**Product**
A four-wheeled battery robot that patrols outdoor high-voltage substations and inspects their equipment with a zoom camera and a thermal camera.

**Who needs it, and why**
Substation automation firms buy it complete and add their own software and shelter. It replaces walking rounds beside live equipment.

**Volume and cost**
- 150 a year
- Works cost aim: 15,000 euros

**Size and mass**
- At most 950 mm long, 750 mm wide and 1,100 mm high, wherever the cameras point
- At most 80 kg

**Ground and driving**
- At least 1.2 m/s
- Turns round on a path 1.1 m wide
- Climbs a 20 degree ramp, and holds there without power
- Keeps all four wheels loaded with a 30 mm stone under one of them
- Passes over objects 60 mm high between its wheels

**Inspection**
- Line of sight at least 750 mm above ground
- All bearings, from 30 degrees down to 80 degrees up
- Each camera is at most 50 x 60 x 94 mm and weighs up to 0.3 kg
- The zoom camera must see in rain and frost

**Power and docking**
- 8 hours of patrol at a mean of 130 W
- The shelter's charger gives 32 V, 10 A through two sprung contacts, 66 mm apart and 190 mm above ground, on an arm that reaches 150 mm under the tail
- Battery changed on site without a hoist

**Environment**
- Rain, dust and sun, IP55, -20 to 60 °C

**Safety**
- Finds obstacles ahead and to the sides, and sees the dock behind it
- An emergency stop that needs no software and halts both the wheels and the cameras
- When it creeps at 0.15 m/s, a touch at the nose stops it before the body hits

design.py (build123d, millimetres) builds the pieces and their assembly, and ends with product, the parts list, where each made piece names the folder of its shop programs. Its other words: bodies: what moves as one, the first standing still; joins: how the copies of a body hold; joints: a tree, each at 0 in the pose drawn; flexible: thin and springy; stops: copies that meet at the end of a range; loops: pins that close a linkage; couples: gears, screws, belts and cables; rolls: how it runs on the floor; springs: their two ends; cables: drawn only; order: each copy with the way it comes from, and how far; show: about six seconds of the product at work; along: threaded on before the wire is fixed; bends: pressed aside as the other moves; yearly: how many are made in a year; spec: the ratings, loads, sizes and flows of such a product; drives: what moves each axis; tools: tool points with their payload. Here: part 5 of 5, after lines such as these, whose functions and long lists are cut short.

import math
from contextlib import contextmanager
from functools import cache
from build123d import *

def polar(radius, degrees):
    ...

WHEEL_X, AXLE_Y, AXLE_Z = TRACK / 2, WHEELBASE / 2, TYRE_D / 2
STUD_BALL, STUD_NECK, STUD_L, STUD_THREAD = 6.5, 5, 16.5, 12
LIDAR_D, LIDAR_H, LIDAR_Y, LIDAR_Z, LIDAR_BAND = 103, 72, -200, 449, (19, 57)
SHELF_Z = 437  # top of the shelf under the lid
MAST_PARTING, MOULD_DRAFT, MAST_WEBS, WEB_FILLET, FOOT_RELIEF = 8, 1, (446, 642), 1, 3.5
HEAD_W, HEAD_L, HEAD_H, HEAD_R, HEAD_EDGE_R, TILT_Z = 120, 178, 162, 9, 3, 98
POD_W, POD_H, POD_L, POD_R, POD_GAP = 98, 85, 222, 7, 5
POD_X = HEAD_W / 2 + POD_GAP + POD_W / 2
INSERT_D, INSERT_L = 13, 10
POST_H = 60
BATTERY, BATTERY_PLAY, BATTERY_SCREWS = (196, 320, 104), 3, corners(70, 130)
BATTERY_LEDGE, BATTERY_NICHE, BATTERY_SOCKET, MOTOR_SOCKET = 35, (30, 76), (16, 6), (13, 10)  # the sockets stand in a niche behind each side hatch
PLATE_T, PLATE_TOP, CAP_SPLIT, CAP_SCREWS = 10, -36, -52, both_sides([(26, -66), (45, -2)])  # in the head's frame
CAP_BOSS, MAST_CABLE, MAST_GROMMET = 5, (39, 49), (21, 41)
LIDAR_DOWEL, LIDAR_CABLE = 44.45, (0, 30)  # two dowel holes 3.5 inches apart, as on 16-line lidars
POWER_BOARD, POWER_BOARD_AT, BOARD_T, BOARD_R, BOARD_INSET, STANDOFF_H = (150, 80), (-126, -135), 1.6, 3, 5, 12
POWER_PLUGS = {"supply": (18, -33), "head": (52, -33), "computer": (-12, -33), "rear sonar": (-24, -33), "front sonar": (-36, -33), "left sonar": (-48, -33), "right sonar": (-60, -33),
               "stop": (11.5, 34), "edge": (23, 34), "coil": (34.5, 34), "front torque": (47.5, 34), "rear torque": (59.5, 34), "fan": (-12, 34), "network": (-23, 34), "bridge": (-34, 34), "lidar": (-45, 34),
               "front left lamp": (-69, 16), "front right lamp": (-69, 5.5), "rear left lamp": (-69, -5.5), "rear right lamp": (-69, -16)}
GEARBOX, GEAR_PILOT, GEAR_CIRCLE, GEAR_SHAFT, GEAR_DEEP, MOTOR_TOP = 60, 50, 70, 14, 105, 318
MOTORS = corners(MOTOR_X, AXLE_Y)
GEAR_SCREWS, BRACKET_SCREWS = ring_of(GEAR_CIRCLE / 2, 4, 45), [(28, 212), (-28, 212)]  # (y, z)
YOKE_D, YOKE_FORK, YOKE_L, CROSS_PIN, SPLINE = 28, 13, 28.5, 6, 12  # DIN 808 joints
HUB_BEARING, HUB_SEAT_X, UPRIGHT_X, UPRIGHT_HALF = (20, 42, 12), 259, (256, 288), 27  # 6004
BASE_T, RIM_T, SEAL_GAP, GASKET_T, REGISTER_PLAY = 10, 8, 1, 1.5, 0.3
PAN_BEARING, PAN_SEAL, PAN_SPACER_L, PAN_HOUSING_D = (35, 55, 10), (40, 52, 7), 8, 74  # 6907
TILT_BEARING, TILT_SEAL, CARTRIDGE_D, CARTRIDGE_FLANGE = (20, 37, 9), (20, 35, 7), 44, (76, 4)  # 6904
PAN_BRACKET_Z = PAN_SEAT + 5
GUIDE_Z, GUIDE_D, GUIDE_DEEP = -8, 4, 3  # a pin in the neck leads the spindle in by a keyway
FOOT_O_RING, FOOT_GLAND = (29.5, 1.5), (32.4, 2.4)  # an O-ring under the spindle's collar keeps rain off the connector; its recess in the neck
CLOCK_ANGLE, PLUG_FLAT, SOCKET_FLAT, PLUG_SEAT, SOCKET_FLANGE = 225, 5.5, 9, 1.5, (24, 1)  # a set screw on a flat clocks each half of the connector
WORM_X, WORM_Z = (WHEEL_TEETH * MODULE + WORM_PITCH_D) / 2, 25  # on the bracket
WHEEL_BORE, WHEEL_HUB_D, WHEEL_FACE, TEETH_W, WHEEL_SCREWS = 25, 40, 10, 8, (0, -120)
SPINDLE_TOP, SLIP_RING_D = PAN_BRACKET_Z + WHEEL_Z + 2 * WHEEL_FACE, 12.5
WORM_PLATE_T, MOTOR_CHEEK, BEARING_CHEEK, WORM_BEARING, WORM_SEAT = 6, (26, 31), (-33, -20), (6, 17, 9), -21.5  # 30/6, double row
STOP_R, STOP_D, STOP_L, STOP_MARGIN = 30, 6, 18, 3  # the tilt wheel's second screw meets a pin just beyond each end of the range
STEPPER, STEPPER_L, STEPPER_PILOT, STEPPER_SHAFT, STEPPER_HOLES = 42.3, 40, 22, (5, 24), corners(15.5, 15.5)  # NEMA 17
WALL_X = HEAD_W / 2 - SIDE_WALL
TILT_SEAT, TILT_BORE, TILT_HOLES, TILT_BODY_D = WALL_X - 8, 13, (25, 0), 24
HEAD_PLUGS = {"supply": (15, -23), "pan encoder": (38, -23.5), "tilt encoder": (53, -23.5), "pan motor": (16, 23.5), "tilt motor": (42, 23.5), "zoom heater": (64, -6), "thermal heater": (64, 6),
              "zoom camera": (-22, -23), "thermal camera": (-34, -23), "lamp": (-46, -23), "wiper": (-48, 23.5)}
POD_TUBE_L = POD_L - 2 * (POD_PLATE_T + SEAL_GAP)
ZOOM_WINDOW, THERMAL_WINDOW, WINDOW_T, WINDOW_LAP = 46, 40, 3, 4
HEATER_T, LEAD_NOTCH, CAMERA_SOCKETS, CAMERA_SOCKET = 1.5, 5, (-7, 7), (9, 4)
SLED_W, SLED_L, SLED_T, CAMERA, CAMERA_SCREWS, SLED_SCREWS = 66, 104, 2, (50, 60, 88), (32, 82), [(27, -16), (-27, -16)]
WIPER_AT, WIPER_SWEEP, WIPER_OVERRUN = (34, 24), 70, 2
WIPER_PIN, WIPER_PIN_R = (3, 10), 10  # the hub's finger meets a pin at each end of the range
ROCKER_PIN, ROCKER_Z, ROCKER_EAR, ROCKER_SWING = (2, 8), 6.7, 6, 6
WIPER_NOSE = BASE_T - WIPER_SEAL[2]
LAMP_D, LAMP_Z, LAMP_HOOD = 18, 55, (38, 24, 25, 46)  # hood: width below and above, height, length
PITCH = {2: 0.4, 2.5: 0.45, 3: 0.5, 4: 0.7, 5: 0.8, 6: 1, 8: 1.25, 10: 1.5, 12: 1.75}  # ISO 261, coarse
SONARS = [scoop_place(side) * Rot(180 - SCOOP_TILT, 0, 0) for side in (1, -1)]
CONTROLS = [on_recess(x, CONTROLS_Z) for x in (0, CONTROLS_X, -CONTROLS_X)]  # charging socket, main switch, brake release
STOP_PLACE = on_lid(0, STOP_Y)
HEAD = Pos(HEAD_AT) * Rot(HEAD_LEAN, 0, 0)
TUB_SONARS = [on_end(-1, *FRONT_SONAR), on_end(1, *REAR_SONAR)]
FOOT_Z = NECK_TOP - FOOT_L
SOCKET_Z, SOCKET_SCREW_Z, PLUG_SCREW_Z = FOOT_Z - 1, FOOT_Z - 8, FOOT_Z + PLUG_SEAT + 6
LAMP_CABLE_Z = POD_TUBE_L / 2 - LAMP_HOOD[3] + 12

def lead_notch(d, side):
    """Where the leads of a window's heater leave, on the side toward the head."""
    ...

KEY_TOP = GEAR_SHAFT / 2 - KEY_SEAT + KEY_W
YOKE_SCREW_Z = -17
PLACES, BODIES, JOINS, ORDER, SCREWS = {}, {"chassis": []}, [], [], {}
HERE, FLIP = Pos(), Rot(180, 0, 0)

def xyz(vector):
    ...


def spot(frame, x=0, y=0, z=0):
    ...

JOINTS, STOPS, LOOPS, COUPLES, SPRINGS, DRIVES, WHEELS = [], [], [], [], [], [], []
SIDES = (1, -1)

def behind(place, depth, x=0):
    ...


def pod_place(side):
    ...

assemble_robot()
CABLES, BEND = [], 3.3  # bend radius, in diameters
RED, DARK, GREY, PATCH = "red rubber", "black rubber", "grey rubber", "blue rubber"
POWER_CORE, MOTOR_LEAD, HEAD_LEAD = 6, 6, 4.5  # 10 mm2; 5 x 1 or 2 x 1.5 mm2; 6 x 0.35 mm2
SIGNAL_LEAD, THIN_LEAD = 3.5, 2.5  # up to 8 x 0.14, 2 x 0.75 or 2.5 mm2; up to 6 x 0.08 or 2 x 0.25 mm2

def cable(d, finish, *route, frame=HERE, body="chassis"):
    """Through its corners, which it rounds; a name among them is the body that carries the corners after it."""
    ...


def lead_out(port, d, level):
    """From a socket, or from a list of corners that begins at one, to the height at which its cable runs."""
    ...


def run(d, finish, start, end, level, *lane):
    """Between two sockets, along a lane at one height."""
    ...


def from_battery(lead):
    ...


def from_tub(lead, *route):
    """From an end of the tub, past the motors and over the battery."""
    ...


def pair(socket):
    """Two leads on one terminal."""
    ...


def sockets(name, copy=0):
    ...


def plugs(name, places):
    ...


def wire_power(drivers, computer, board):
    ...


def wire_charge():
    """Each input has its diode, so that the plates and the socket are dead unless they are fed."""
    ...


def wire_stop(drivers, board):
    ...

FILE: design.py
def wire_release(drivers):
    """From the battery or the charging socket, through a fuse, the held key and the stop button, to both drivers."""
    fuses, key = sockets("Fuse block"), [behind(CONTROLS[2], 60, x) for x in (8, 0, -8)]
    button = [behind(STOP_PLACE, 47, x) for x in (-12, 12)]
    run(THIN_LEAD, RED, fuses[0], key[0], 378, (104, -150), (104, 240))
    run(THIN_LEAD, RED, sockets("Charge diode")[3] * Pos(5, 0), fuses[5], 381)
    run(THIN_LEAD, RED, fuses[3], key[1], 381, (108, -150), (108, 240))
    run(THIN_LEAD, RED, key[2], button[0], 390)
    run(THIN_LEAD, RED, button[1], drivers[1][6], 390)
    run(THIN_LEAD, RED, drivers[1][7], drivers[0][7], 363, (-6, 0))


def wire_drives(drivers, computer):
    offset, height = MOTOR_SOCKET
    for x, y in MOTORS:
        ports = drivers[y > 0][:5][::-1 if x * y > 0 else 1]
        power, encoder = (Pos(x, y + s * offset * y / AXLE_Y, MOTOR_TOP + height) for s in SIDES)
        run(MOTOR_LEAD, DARK, power, ports[0], 378)
        run(SIGNAL_LEAD, GREY, encoder, ports[1], 367)
    run(SIGNAL_LEAD, GREY, drivers[0][2], computer[1], 366, (30, 60))
    run(SIGNAL_LEAD, GREY, drivers[1][2], computer[3], 384)


def wire_sensors(computer, board):
    network, bridge = sockets("Ethernet switch"), sockets("Wireless bridge")
    run(SIGNAL_LEAD, GREY, from_battery("data"), computer[0], 363, (76, 80))
    run(SIGNAL_LEAD, GREY, sockets("Inertial unit")[0], computer[2], 357)
    run(SIGNAL_LEAD, GREY, board["computer"], computer[5], 384, (-122, -60), (-122, 170))
    run(SIGNAL_LEAD, PATCH, computer[6], network[0], 366)
    run(SIGNAL_LEAD, PATCH, bridge[3], network[3], 360)
    run(THIN_LEAD, DARK, board["network"], network[5], 357, (-150, -110))
    run(THIN_LEAD, DARK, board["bridge"], bridge[2], 360, (-146, -110), (-146, 180))
    lidar = pair(Pos(LIDAR_CABLE[0], LIDAR_Y + LIDAR_CABLE[1], LIDAR_Z) * FLIP)
    run(SIGNAL_LEAD, PATCH, lidar[0], network[4], 360, (-76, -50))
    run(SIGNAL_LEAD, DARK, lidar[1], board["lidar"], 348)
    antennas, sonars, white, red = ([behind(place, depth) for place in places] for places, depth in ((PLACES["Antenna"], 9), (SONARS, 20), (PLACES["White LED"], 4), (PLACES["Red LED"], 4)))
    front, rear = ([spot(behind(place, depth)) for depth in (20, 46)] for place in TUB_SONARS)
    run(THIN_LEAD, DARK, antennas[0], bridge[0], 411, (0, 280))
    cable(THIN_LEAD, DARK, spot(antennas[1]), spot(antennas[1], z=30), spot(bridge[1], z=50), spot(bridge[1]))
    run(THIN_LEAD, GREY, sonars[0], board["left sonar"], 363, (-78, -280))
    run(THIN_LEAD, GREY, sonars[1], board["right sonar"], 363)
    run(THIN_LEAD, GREY, from_tub("front sonar", *front), board["front sonar"], 348, (-106, -110))
    run(THIN_LEAD, GREY, from_tub("rear sonar", *rear), board["rear sonar"], 351, (-106, -110))
    run(THIN_LEAD, DARK, white[0], board["front left lamp"], 351, (110, -290), (-92, -280))
    run(THIN_LEAD, DARK, white[1], board["front right lamp"], 348)
    run(THIN_LEAD, DARK, red[0], board["rear left lamp"], 399, (-90, 290), (-90, -150))
    run(THIN_LEAD, DARK, red[1], board["rear right lamp"], 393, (-142, 280), (-142, -150))
    for d, finish, port, dx, dy, level in ((SIGNAL_LEAD, PATCH, network[1], 1.9, 1.9, 392), (SIGNAL_LEAD, PATCH, network[2], 1.9, -1.9, 386), (HEAD_LEAD, DARK, board["head"], -2.3, 0, 380)):
        (u, v), (x, y) = ((at[0] + dx, at[1] + dy) for at in (MAST_GROMMET, MAST_CABLE))  # up the mast to the head's socket, and on from its plug to the slip ring
        cable(d, finish, *lead_out(port, d, level), (-80, v + 16, level), (u, v, level), (u, v, SHELF_Z + 8), (x, y, MAST_WEBS[0] + 26), (x, y, MAST_WEBS[1] + 6), spot(HEAD, dx, dy, PLATE_TOP - 27), spot(HEAD, dx, dy, SOCKET_Z - 12))
        cable(d, finish, (dx, dy, FOOT_Z + PLUG_SEAT + 12), (dx, dy, SPINDLE_TOP - 20), frame=HEAD)


def wire_head():
    board = {key: (HEAD.inverse() * place).position for key, place in plugs("Head board", HEAD_PLUGS).items()}
    below = lambda key, z: [(board[key].X, board[key].Y, z), board[key]]
    lay = lambda d, finish, *route: cable(d, finish, *route, frame=HEAD, body="head")
    rotor, pan, tilt = SPINDLE_TOP + 8.6, PAN_BRACKET_Z + WORM_Z, TILT_Z + WORM_X
    motor, encoder, tilt_x = MOTOR_CHEEK[1] + STEPPER_L - 10, MOTOR_CHEEK[1] + STEPPER_L + 5, WORM_Z - WALL_X
    lay(3, DARK, (0, -3, rotor), (0, -26, rotor), (44, -26, 96), *below("supply", 122))
    lay(3, DARK, (WORM_X + 4, motor, pan + STEPPER / 2), (WORM_X + 4, motor, 117), (WORM_X + 4, -22, 117), *below("pan motor", 117))
    lay(THIN_LEAD, GREY, (WORM_X, encoder, pan + 13), (WORM_X, encoder, 113), (41, 10, 113), *below("pan encoder", 113))
    lay(3, DARK, (tilt_x, -motor, tilt - STEPPER / 2), (tilt_x, -motor, 94), *below("tilt motor", 94))
    lay(THIN_LEAD, GREY, (tilt_x, -encoder, tilt - 13), (tilt_x, -encoder, 88), *below("tilt encoder", 88))
    camera, lamp, inner = CAMERA[2] + 6 + CAMERA_SOCKET[1] + BASE_T - POD_L / 2, -LAMP_CABLE_Z, POD_X - CAMERA[0] / 2 - 1.5
    for s, pod, hole, window, deep in ((1, "zoom", TILT_HOLES[0], ZOOM_WINDOW, WINDOW_T), (-1, "thermal", TILT_HOLES[1], THERMAL_WINDOW, WINDOW_T + HEATER_T)):
        def to_pod(finish, start, y, z, x, *inside):
            """A service loop stands over the hole in the shaft."""
            riser = [(hole + s * (z - 2), y, TILT_Z + up) for up in (27, z)]
            lay(THIN_LEAD, finish, *start, "pods", *riser, (s * x, y, TILT_Z + z), *[(s * u, v, TILT_Z + w) for u, v, w in inside])

        supply, video, notch = *(POD_X + x for x in CAMERA_SOCKETS), POD_X + lead_notch(window, 1)[0] - 1.1
        to_pod(DARK, below(f"{pod} camera", 96)[::-1] + [(hole + 4, 52, 96), (hole, 30, 125)], 0, 0.3, 89, (89, 26, 0), (supply, 26, 0), (supply, camera, 0))
        to_pod(PATCH, [(1.5 * s, 2.6, rotor), (5 * s, 22, rotor), (5 * s, 22, 125)], 2.8, 0.3, 86, (86, 32, 0), (video, 32, 0), (video, camera, 0))
        to_pod(DARK, below(f"{pod} heater", 100)[::-1] + [(hole, -36, 100), (hole, -28, 125)], -2.8, 0.3, inner, (inner, -84, 0), (notch, -98, 0), (notch, deep - POD_L / 2, 0))
        if s > 0:
            x, z, roof = POD_X + WIPER_AT[0], WIPER_AT[1], CAMERA[1] / 2 + 4
            to_pod(GREY, below("wiper", 98)[::-1] + [(hole - 5, 44, 98), (hole - 3, 26, 125)], 1.4, 2.6, inner, (inner, 1.4, z), (x, 1.4, z), (x, 50 - POD_L / 2, z))
            to_pod(DARK, below("lamp", 100)[::-1] + [(hole + 3, 66, 100), (hole + 3, 34, 125)], -1.4, 2.6, inner, (inner, -1.4, roof), (POD_X, lamp, roof), (POD_X, lamp, LAMP_Z), (POD_X, 20 - POD_TUBE_L / 2, LAMP_Z))


def wire_robot():
    drivers, computer, board = [sockets("Servo driver", k) for k in range(2)], sockets("Computer"), plugs("Power board", POWER_PLUGS)
    wire_power(drivers, computer, board)
    wire_charge()
    wire_stop(drivers, board)
    wire_release(drivers)
    wire_drives(drivers, computer)
    wire_sensors(computer, board)
    wire_head()


wire_robot()

# ---------------------------------------------------------------- product
PLATE, BAR, EXTRUSION = "aluminium 5052-H32", "aluminium 6061-T6", "aluminium 6063-T6"
BLACK, WHITE, BLUE, BRIGHT = "#101114 paint", "#eef0f2 paint", "#1d6fc4 paint", "aluminium"

MADE = {
    ("ABS", BLACK): ["Shell", "Shoulder", "Mast front", "Mast back", "Bumper"],
    ("ABS", BLUE): ["Lid"],
    ("ABS", "black plastic"): ["Shell flange", "Hood flange"],
    ("PA12", BLACK): ["Mast cap", "Lidar collar"],
    ("PA12", "black plastic"): ["Mast coaming", "Mast collar", "Blade holder"],
    ("PA12", "#d5d8dc plastic"): ["Vent baffle left", "Vent baffle right"],
    ("PA12", BLUE): ["Antenna foot left", "Antenna foot right"],
    ("PA12", WHITE): ["Lamp hood"],
    ("resin", "#e4ebf2 plastic"): ["Head lens left", "Head lens right"],
    ("resin", "#c0281e plastic"): ["Tail lens left", "Tail lens right"],
    ("aluminium A356", BLACK): ["Rim"],
    (PLATE, BLACK): ["Chassis", "Corner angle", "Side hatch", "Chassis cover", "Bumper bracket", "Battery tray"],
    (PLATE, BRIGHT): ["Deck", "Shelf", "Nose hood bracket", "Tail hood bracket", "Slip ring fork", "Camera sled", "Bead ring"],
    (BAR, "#17181b anodised"): ["Suspension bracket", "Lower wishbone", "Upper wishbone", "Upright", "Neck", "Wiper hub"],
    (BAR, BRIGHT): ["Mast foot", "Mast leg", "Mast plate", "Lidar base", "Pan housing", "Pan spacer", "Worm bracket", "Pod hub"],
    (BAR, WHITE): ["Head base", "Head cover", "Cartridge", "Zoom face", "Thermal face", "Pod back"],
    (EXTRUSION, WHITE): ["Head housing", "Zoom pod tube", "Thermal pod tube"],
    ("alloy steel 42CrMo4", "zinc steel"): ["Hub"],
    ("alloy steel 42CrMo4", "steel"): ["Worm"],
    ("stainless steel 303", "stainless steel"): ["Spindle", "Tilt shaft"],
    ("stainless spring steel 301", "blackened stainless steel"): ["Wiper arm"],
    ("copper", "nickel"): ["Charging contact"],
    ("acetal (POM)", "black plastic"): ["Dock insulator"],
    ("rubber EPDM", "black rubber"): ["Wiper blade"],
    ("foam", "black rubber"): ["Head gasket", "Pod gasket", "Motor collar", "Deck collar", "Nose mat", "Tail mat", "Side seal"],  # closed-cell EPDM sponge
    ("foam", "dark grey foam"): ["Vent filter"],  # open-cell
    ("FR4", "green plastic"): ["Power board", "Head board"],
}
LEAF_SPRINGS = ["Wiper arm"]


def thread(d, start, end, male=False, pitch=None):
    """Between two points, or two heights on the z axis."""
    start, end = (xyz(p if isinstance(p, (tuple, list)) else (0, 0, p)) for p in (start, end))
    return {"male": male, "d": d, "pitch": pitch or PITCH[d], "from": start, "to": end}


def bought(name, material, finish, grams, *threads, **more):
    return {"bought": name, "material": material, "finish": finish, "grams": grams, **({"threads": list(threads)} if threads else {}), **more}


def unit(name, parts):
    """parts: piece: (material, finish, grams, threads ...)"""
    return {piece: bought(name, *data) for piece, data in parts.items()}


def bearing(number, size, grams, kind="ball bearing"):
    name = f"sealed {kind} {number}-2RS, {size[0]} x {size[1]} x {size[2]}"
    return unit(name, {f"Bearing {number} inner ring": ("bearing steel 100Cr6", "steel", 0.35 * grams), f"Bearing {number} outer ring": ("bearing steel 100Cr6", "steel", 0.65 * grams)})


def camera_threads():
    return [thread(3, (0, -CAMERA[1] / 2, -z), (0, 5 - CAMERA[1] / 2, -z)) for z in CAMERA_SCREWS]


SCREW_KINDS = {"Cap screw": ("ISO4762", "stainless steel"), "Button screw": ("ISO7380", "stainless steel"), "Countersunk screw": ("ISO10642", "stainless steel"),
               "Set screw": ("ISO4026", "stainless steel"), "Shell screw": ("ISO7380", "blackened stainless steel"), "Pod screw": ("ISO4762", "blackened stainless steel"),
               "Tie screw with thread lock": ("ISO7380", "stainless steel")}
CLIP = "spring steel", "blackened spring steel"
BOUGHT = {
    **{name: {"bought": f"{SCREW_KINDS[kind][0]} M{d}x{length}", "finish": SCREW_KINDS[kind][1]} for name, (kind, d, length) in SCREWS.items()},
    **{f"Clinch nut M{d}": {"bought": f"CLINCH M{d}"} for d in (4, 5, 6)},
    **bearing(6004, HUB_BEARING, 69),
    **bearing("30-6", WORM_BEARING, 10, "double-row angular contact ball bearing"),
    **bearing(6907, PAN_BEARING, 74),
    **bearing(6904, TILT_BEARING, 36),
    **{f"Lock nut M{d}": {"bought": f"ISO10511 M{d}"} for d in (4, 5)},
    "Standoff": {"bought": f"STANDOFF M3x{STANDOFF_H}"},
    "Dowel": {"bought": "ISO2338 4x20"},
    "O-ring": {"bought": "ORING 17x1.5"},
    "Spindle O-ring": {"bought": f"ORING {FOOT_O_RING[0]}x{FOOT_O_RING[1]}"},
    "Guide pin": {"bought": f"ISO2338 {GUIDE_D}x16"},
    "Stop pin": {"bought": f"ISO2338 {STOP_D}x{STOP_L}"},
    "Wiper stop": {"bought": f"ISO2338 {WIPER_PIN[0]}x{WIPER_PIN[1]}", "material": "stainless steel 304", "finish": "stainless steel"},
    "Rocker pin": {"bought": f"ISO2338 {ROCKER_PIN[0]}x{ROCKER_PIN[1]}", "material": "stainless steel 304", "finish": "stainless steel"},
    "White LED": {"bought": "LED 5", "finish": "white plastic"},
    "Red LED": {"bought": "LED 5", "finish": "red plastic"},
    **{f"Pivot screw {length}": bought(f"shoulder screw 10 x {length}, M8, ISO 7379, 12.9, black zinc flake", "steel 12.9", "blackened steel", round(14 + 0.62 * length), thread(8, -2.8, -13, True)) for length in (50, 80, 100)},
    "Pivot nut": bought("nylon-insert flange nut M8, DIN 6926, class 8", "steel", "zinc steel", 8, thread(8, 0, 9.4)),
    "Bush": bought("flanged plain bush 10 x 12 x 10, flange 18, plastic", "filled pa6 with solid lubricant", "dark grey plastic", 0.71),
    "Shaft circlip 20": bought("shaft circlip DIN 471 20 x 1.2, groove 19 x 1.3", *CLIP, 1.3, flexible=True),
    "Shaft circlip 35": bought("shaft circlip DIN 471 35 x 1.5, groove 33 x 1.6", *CLIP, 4, flexible=True),
    "Bore circlip 42": bought("bore circlip DIN 472 42 x 1.75, groove 44.5 x 1.85", *CLIP, 5.4, flexible=True),
    "Bore circlip 17": bought("bore circlip DIN 472 17 x 1, groove 17.8 x 1.1", *CLIP, 0.65, flexible=True),
    "Worm wheel": bought("throated worm wheel, module 0.8, 64 teeth, for a right-hand one-start worm of 12.8 mm, bore 25 H7, two M6 holes, tin bronze", "phosphor bronze", "bronze", 190,
                         *[thread(6, (*polar(WHEEL_HUB_D / 2, a), WHEEL_FACE / 2), (*polar(WHEEL_BORE / 2, a), WHEEL_FACE / 2)) for a in WHEEL_SCREWS]),
    "Key": bought("parallel key 5 x 5 x 14 to DIN 6885, form AB, one end round", "steel C45", "steel", 2.6),
    "Drive seal": bought("rotary shaft seal 28 x 40 x 5, type A, nbr", "rubber NBR", "black rubber", 7),
    "Pan seal": bought("rotary shaft seal 40 x 52 x 7, type A, nbr", "rubber NBR", "black rubber", 13),
    "Tilt seal": bought("rotary shaft seal 20 x 35 x 7, type A, nbr", "rubber NBR", "black rubber", 9),
    "Wiper seal": bought("miniature rotary shaft seal 3 x 10 x 4, type A, nbr", "rubber NBR", "black rubber", 0.5),
    "Heat pad": bought("soft silicone thermal gap pad 48 x 20 x 4.5, 3 W/mK, tacky", "silicone", "grey rubber", 12),
    "Grommet": bought("push-in rubber cable bush for a 25 mm hole, bore 20, 3 mm panel", "rubber", "black rubber", 2.8),
    **{f"Cable entry {hand}": bought("split multi-cable entry for a 32 mm hole, IP65, pierced to suit", "TPE", "black rubber", 8) for hand in ("left", "right")},
    "Shell grommet": bought("top-hat rubber grommet for a 14 mm hole, bore 9.8, flange 17", "rubber EPDM", "black rubber", 0.55),
    "Shell sleeve": bought("headed stainless sleeve for M5, 10 x 4.2, head 16", "stainless steel 304", "blackened stainless steel", 3),
    "Hood sleeve": bought("headed stainless sleeve for M5, 10 x 22, head 16", "stainless steel 304", "blackened stainless steel", 11),
    "Ball stud": bought("ball stud M4 x 12 for a rubber socket, ball 6.5, hexagon 7, stainless", "stainless steel 304", "stainless steel", 4.5, thread(4, 0, -STUD_THREAD, True)),
    "Stud socket": bought("rubber socket grommet for a 6.5 ball stud, 10 mm hole, 5 mm panel, pull-out 40 N", "rubber EPDM", "black rubber", 0.6),
    "Contact sleeve": bought("headed brass spacer for M4, 7 x 8, head 10 x 6, tin-plated", "brass", "tin", 4.8),
    "Ring terminal": bought("insulated crimp ring lug for M4 and 2.5 mm2", "copper, tinned", "tin", 0.83),
    "Tow eye": bought("eye bolt DIN580 M8, 140 kg, steel C15E, zinc-plated", "forged steel C15E", "zinc steel", 47, thread(8, 0, -13, True)),
    "Safety edge": bought("self-adhesive rubber safety edge 15 x 9, normally closed, 24 V 1 A, IP67, made to length", "rubber EPDM", "black rubber", 31),
    "Fan": bought("axial fan 60 x 60 x 25, 12 V 2 W, 38 m3/h, ribbed frame, IP55", "pbt, glass-filled", "black plastic", 64),
    **unit("fan filter 60 x 60 x 8 with open-cell mat", {"Filter frame": ("pa6", "black plastic", 8), "Filter mat": ("foam", "dark grey foam", 0.5)}),
    "Shell seal": bought("self-adhesive hollow D seal 9 x 8, EPDM sponge", "foam", "black rubber", 35),
    "Cap seal": bought("self-adhesive EPDM sponge strip 5 x 8", "foam", "black rubber", 3),
    "Neck seal": bought("self-adhesive EPDM sponge strip 8 x 8", "foam", "black rubber", 2),
    "Lidar seal": bought("self-adhesive hollow D seal 9 x 8, EPDM sponge, cut to 330", "foam", "black rubber", 5),
    "Mast seal": bought("self-adhesive hollow D seal 12 x 10, EPDM sponge", "foam", "black rubber", 13),
    "Cable bush": bought("split nylon snap bush for a 16 mm hole, bore 13.6", "pa6", "black plastic", 0.5),
    "Gasket stop": bought("stainless spacer ring 4.3 x 7 x 1", "stainless steel 304", "stainless steel", 0.19),
    "Lid tape": bought("double-sided acrylic foam tape 12 x 0.8", "foam", "black rubber", 13),
    **{name: bought("push-in membrane vent plug for a 7 mm hole", "TPE", "white plastic", 0.6) for name in ("Pod breather", "Head breather")},
    "Post": bought("hexagon spacer post M6, male-female, 60 long, nickel-plated brass", "brass", "nickel", 43.8, thread(6, 0, -10, True), thread(6, POST_H, POST_H - 12)),
    "Board spacer": bought("aluminium round spacer M3 x 4, plain, outside 6", "aluminium", BRIGHT, 0.22),
    "Compression limiter": bought("headed compression limiter for M6, 12 x 9, head 16, aluminium, black anodised", "aluminium", "#17181b anodised", 2.3),
    "Lidar screw": bought("socket cap screw 1/4-20 x 7/8", "stainless steel 304", "stainless steel", 7, thread(6.35, 0, -22.2, True, 1.27)),
    "Panel nut": bought("thin panel nut M22x1.5, hexagon 27, 3 thick, brass", "brass", "nickel", 6, thread(22, 0, 3, pitch=1.5)),
    "Sensor nut": bought("thin panel nut M18x1, hexagon 24, 4 thick, brass", "brass", "nickel", 8, thread(18, 0, 4, pitch=1)),
    "Tyre": bought("semi-pneumatic tyre 280 x 90 for a 190 mm rim", "rubber", "#2a2a2c rubber", 1400),
    **unit("right-angle brushless servo gear motor 32 V 200 W 3000 rpm, 60 mm flange, 30:1 planetary gearbox, 17 N m rated, 35 N m peak, 0.5 N m spring brake, 2500-line encoder, IP65", {
        "Gear motor": ("aluminium", BLACK, 2700, *[thread(5, (x, y, 0), (x, y, -10)) for x, y in GEAR_SCREWS]), "Gear motor shaft": ("steel", "steel", 50)}),
    **unit("telescopic double universal joint shaft DIN 808, 28 mm, sealed needle bearings, shrouded slide, 14 mm travel, 14 mm keyed bores, 60 N m", {
        "End yoke": ("steel", "zinc steel", 68, thread(5, (YOKE_D / 2, 0, YOKE_SCREW_Z), (KEY_TOP, 0, YOKE_SCREW_Z))), "Joint cross": ("steel", "blackened steel", 20),
        "Shaft sleeve": ("steel", "zinc steel", 66), "Shaft bar": ("steel", "zinc steel", 94)}),
    **unit("coil-over damper 165 mm between 10 mm eyes, with end buffers and a 16 N/mm spring, free length 98", {
        "Damper body": ("aluminium", BLUE, 95), "Damper rod": ("steel", "chrome", 70), "Damper spring": ("spring steel", BLUE, 80)}),
    "Battery": bought("self-heating lithium iron phosphate battery 32 V 40 Ah, 80 A, IP67, with protection board in the plus lead, switched charge port, thermistor and RS485", "aluminium", "#30343a paint", 13000,
                      *[thread(6, (x, y, 0), (x, y, 12)) for x, y in BATTERY_SCREWS]),
    "Servo driver": bought("dual-channel brushless servo driver 20-50 V, 2 x 15 A peak, to 70 C, with inrush limiter, brake chopper, brake outputs, brake release input, forward and reverse limit inputs and safe torque off", "aluminium", "#23262b paint", 380),
    "Computer": bought("fanless industrial computer 15-36 V 25 W, to 70 C, six isolated serial ports", "aluminium", "#3a3f46 paint", 900),
    "Wireless bridge": bought("802.11n wireless bridge module 12 V 6 W, to 70 C, two antenna ports", "aluminium", BRIGHT, 200),
    "Ethernet switch": bought("five-port Ethernet switch 12 V 3 W, to 70 C", "steel", "#3a3f46 paint", 150),
    "Converter": bought("DC/DC converter 19-40 V to 24 V, 150 W, to 70 C", "aluminium", BRIGHT, 220),
    "Contactor": bought("DC contactor 48 V 100 A, 24 V coil, with mirror contact", "pa6", "black plastic", 190),
    "Fuse holder": bought("fuse holder with 70 A 58 V bolt-down fuse", "pa6", "black plastic", 45),
    "Fuse block": bought("three-way fuse block with one 7.5 A and two 5 A 58 V blade fuses", "pa6", "black plastic", 45),
    "Charge diode": bought("dual-input ideal diode module 60 V 20 A, with 15 A fuse in its output", "aluminium", "#23262b paint", 90),
    "Bus bar": bought("covered four-way bus bar 100 A", "pa6", "black plastic", 60),
    "Inertial unit": bought("inertial sensor 5 V, RS485", "aluminium", "#c0281e paint", 45),
    "Ultrasonic sensor": bought("ultrasonic sensor M18, 12 V, IP67", "brass", "#3a3f46 paint", 35, thread(18, -0.5, -20, True, 1)),
    "Pit sensor": bought("ultrasonic sensor M18 with a 36 mm head, 12 V, IP67", "brass", "nickel", 55, thread(18, -0.5, -20, True, 1)),
    **unit("mushroom emergency stop button 22 mm, twist release", {
        "Stop button": ("pa6", "yellow plastic", 14, thread(22, -0.5, -13, True, 1.5)), "Stop button head": ("pa6", "red plastic", 9)}),
    "Stop contacts": bought("snap-on contact block, 3 NC, 6 A", "pa6", "grey plastic", 28),
    "Main switch": bought("rotary selector switch 22 mm, 2 positions, IP65", "pa6", "black plastic", 25, thread(22, -0.5, -26, True, 1.5)),
    "Brake release": bought("panel key switch 22 mm, 3 positions, spring return to off from both sides, IP65", "pa6", "black plastic", 40, thread(22, -0.5, -26, True, 1.5)),
    "Switch block": bought("snap-on contact block, 1 NO, 48 V 10 A", "pa6", "grey plastic", 30),
    "Release contacts": bought("snap-on contact block, 2 NO, 48 V 10 A", "pa6", "grey plastic", 34),
    "Head socket": bought("keyed blind-mate circular socket 20 mm, flanged, with a flat, 18 ways, 2 A", "pa6", "black plastic", 6),
    "Head plug": bought("keyed blind-mate circular plug 12.5 mm, with a flat, 18 ways, 2 A", "pa6", "black plastic", 4),
    "Charging socket": bought("keyed panel socket 22 mm, 2 poles, 15 A, IP67, with cap", "pa6", "black plastic", 25, thread(22, -0.5, -26, True, 1.5)),
    **unit("16-line lidar scanner 12 V 8 W, 103 x 72", {"Lidar": ("aluminium", "#c9cdd2 paint", 790, thread(6.35, 0, 9, pitch=1.27)), "Lidar window": ("PC", "#0d2747 plastic", 40)}),
    "Antenna insert": bought("knurled heat-set insert M10 x 1, 13 x 10", "brass", "brass", 4.6, thread(10, 0, -INSERT_L, pitch=1)),
    "Antenna": bought("whip antenna 2.4 GHz with two loading coils and M10 x 1 stud", "stainless steel 304", "stainless steel", 25, thread(10, 0, -9, True, 1)),
    **unit("NEMA stepper motor 17, 42 x 40, D shaft 5, 0.42 N m, 1.7 A, with multi-turn absolute encoder", {
        "Stepper motor": ("steel", BLACK, 280, *[thread(3, (x, y, 0), (x, y, -4.5)) for x, y in STEPPER_HOLES]), "Stepper shaft": ("steel", "steel", 7)}),
    **unit("capsule slip ring 12.5 mm, 18 ways, 2 A, 100 Mbit Ethernet", {"Slip ring": ("pa6", "black plastic", 9), "Slip ring rotor": ("pa6", "black plastic", 3)}),
    **unit("micro planetary gear motor 14 mm with encoder, 24 V 2 W, 256:1, 0.1 N m, M8 nose", {
        "Wiper motor": ("steel", "stainless steel", 32, thread(8, 0, WIPER_NOSE, True)), "Wiper shaft": ("steel", "stainless steel", 2)}),
    "Zoom camera": bought("30x 1080p zoom block camera 12 V 5 W", "aluminium", "#17181b paint", 300, *camera_threads()),
    "Thermal camera": bought("640 x 480 radiometric thermal camera core 12 V 3 W, 25 mm lens", "aluminium", "#17181b paint", 220, *camera_threads()),
    "Zoom window": bought("heated borosilicate window 46 x 3, ITO coated, 24 V 4 W, with thermostat and thermal fuse", "glass", "#141a24 plastic", 11),
    "Thermal window": bought("hard-carbon coated germanium window 40 x 3", "glass", "#6b625a plastic", 20),
    "Window heater": bought("self-regulating PTC ring heater 40 x 32 x 1.5, 24 V 8 W, with thermostat and thermal fuse", "silicone", "#b4552d plastic", 1.5),
    "Fill lamp": bought("sealed LED spot lamp 18 mm, 12 V 1 W", "aluminium", "#d8dde3 plastic", 12),
}

product = {
    "name": "Wheeled substation inspection robot",
    "yearly": 150,
    "pieces": {**{name: {"folder": name.lower().replace(" ", "_"), "material": material, "finish": finish, **({"flexible": True} if name in LEAF_SPRINGS else {})}
                  for (material, finish), names in MADE.items() for name in names}, **BOUGHT},
    "bodies": BODIES,
    "joins": JOINS,
    "joints": JOINTS,
    "stops": STOPS,
    "loops": LOOPS,
    "couples": COUPLES,
    "springs": SPRINGS,
    "drives": DRIVES,
    "rolls": {"along": [0, -1, 0], "wheels": WHEELS},
    "bends": [["Wiper blade-1", "Zoom face-1"], ["Wiper blade-1", "Zoom window-1"]],
    "tools": [{"on": "Zoom window-1", "at": spot(pod_place(1), z=POD_L / 2), "payload_kg": 0}],
    # Rails
    #   32 V, 80 A: battery and 70 A fuse; from there through the contactor to both servo drivers (2 x 15 A peak each), and to the fuse block. The return runs over the bus bar. 65 A at the peak, 37 A at the rated point.
    #   32 V, 7.5 A: fuse block, main switch, converter. The switch carries no drive current: without 24 V the contactor is open.
    #   32 V, 5 A: fuse block, brake release key, the stop button's third contact, both drivers' release inputs (1.2 A). It opens the brakes of a robot that is switched off, so that it can be pushed; the key also blocks the drivers.
    #     The brakes close when the key is let go or the button is struck. Held to the right, the key takes the battery; held to the left, a charger at the socket, for a robot whose battery is cut off or whose main fuse has blown.
    #   24 V, 6 A: converter to the computer (1 A) and the power board (4.2 A), which feeds the stop chain and, through the slip ring, the head board's controller, cameras and heaters (1.1 A).
    #   24 V, 3 A, MOTOR: from the power board's relay through the slip ring to the pan, tilt and wiper drivers (1.9 A), and to nothing else.
    #     The slip ring's eighteen ways of 2 A: 2 for each of these two rails, 4 return, 2 RS485, and 4 Ethernet for each camera.
    #   12 V, 3 A: made on each board. Power board: lidar, bridge, switch, fan, four sonars, four lamps. Head board: both cameras, fill lamp.
    #   5 V, 0.5 A: made on each board for its controller, and in the head for the encoders; the computer's port feeds the inertial unit.
    #   Charge, 10 A: dock contacts and charging socket, each through an ideal diode, then a 15 A fuse, to the battery's charge port. In frost the charger first feeds the battery's own heater.
    # Loads
    #   Wheel motors and their brakes: a five-core cable each from a channel of the front or the rear driver; their encoders: a screened cable each to the same channel.
    #   Pan and tilt steppers: a four-core cable each from a DRV8461 on the head board, cooled through the cover; their encoders: a four-core cable each to its RS485 bus.
    #   Wiper motor and its encoder: a six-core cable from the DRV8871; window heaters and fill lamp: a two-core cable each from a MOSFET; all through the tilt shaft.
    #   Lidar, cameras, bridge and computer: Ethernet to the switch. Drivers, battery, inertial unit and both boards: serial ports of the computer.
    #   Sonars: a three-core cable each to an analogue input of the power board. Fan and lamps: a two-core cable each from a MOSFET there.
    #   Stop chain, without software: 24 V passes two contacts of the stop button. One feeds the contactor's coil; the other the drivers' safe-torque-off inputs and the MOTOR relay.
    #     So all seven drives lose their supply and the spring brakes close. The controller reads the button and the contactor's mirror contact, and closes the contactor only after it has seen it open.
    #     Contactor and relay each return through a MOSFET of their own, so a welded contact in one channel can't feed the other.
    #   Bumper: 24 V passes its safety edge to both drivers' forward limit inputs. While the edge is pressed or its lead is cut, they brake at once and turn no wheel forward, but still reverse: the robot backs off by itself, and its head stays live.
    #     The controller reads the edge too, and drops the contactor if a wheel runs on forward. It holds reverse to 0.15 m/s; the drivers' reverse limit inputs are bridged to 24 V.
    # Each cable is drawn as one jacket, without its cores, plugs and ties; left out too are the loops that let the hood rise 200 mm and the head's cover lie beside its housing
    "cables": CABLES,
    "order": ORDER,
    "show": [{"move": {"roll": 500}, "seconds": 1.5}, {"light": True, "seconds": 0.2}, {"move": {"pan": 70, "tilt": -45}, "seconds": 1.2}, {"move": {"wiper": WIPER_SWEEP}, "seconds": 0.4},
             {"move": {"wiper": 0}, "seconds": 0.4}, {"move": {"pan": -120, "tilt": 25}, "seconds": 1.6}, {"move": {"pan": 0, "tilt": 0, "roll": 900}, "seconds": 1.5}],
    "spec": {"size": [840, 630, 900], "grams": 70000,
             # Head and pods are sealed. The bay under the hood is closed all round with seals on flanges and collars, a lapped cap and cable entries; its fan keeps it above the outside pressure, through filters. The tub drains, and holds only sealed units.
             "volts": 32, "watts": 130, "run_hours": 8, "ip": 55, "hot": {"Zoom window-1": 40, "Window heater-1": 60, "Battery-1": 25}, "use": "vehicle, outdoor", "celsius": [-20, 60]},
}
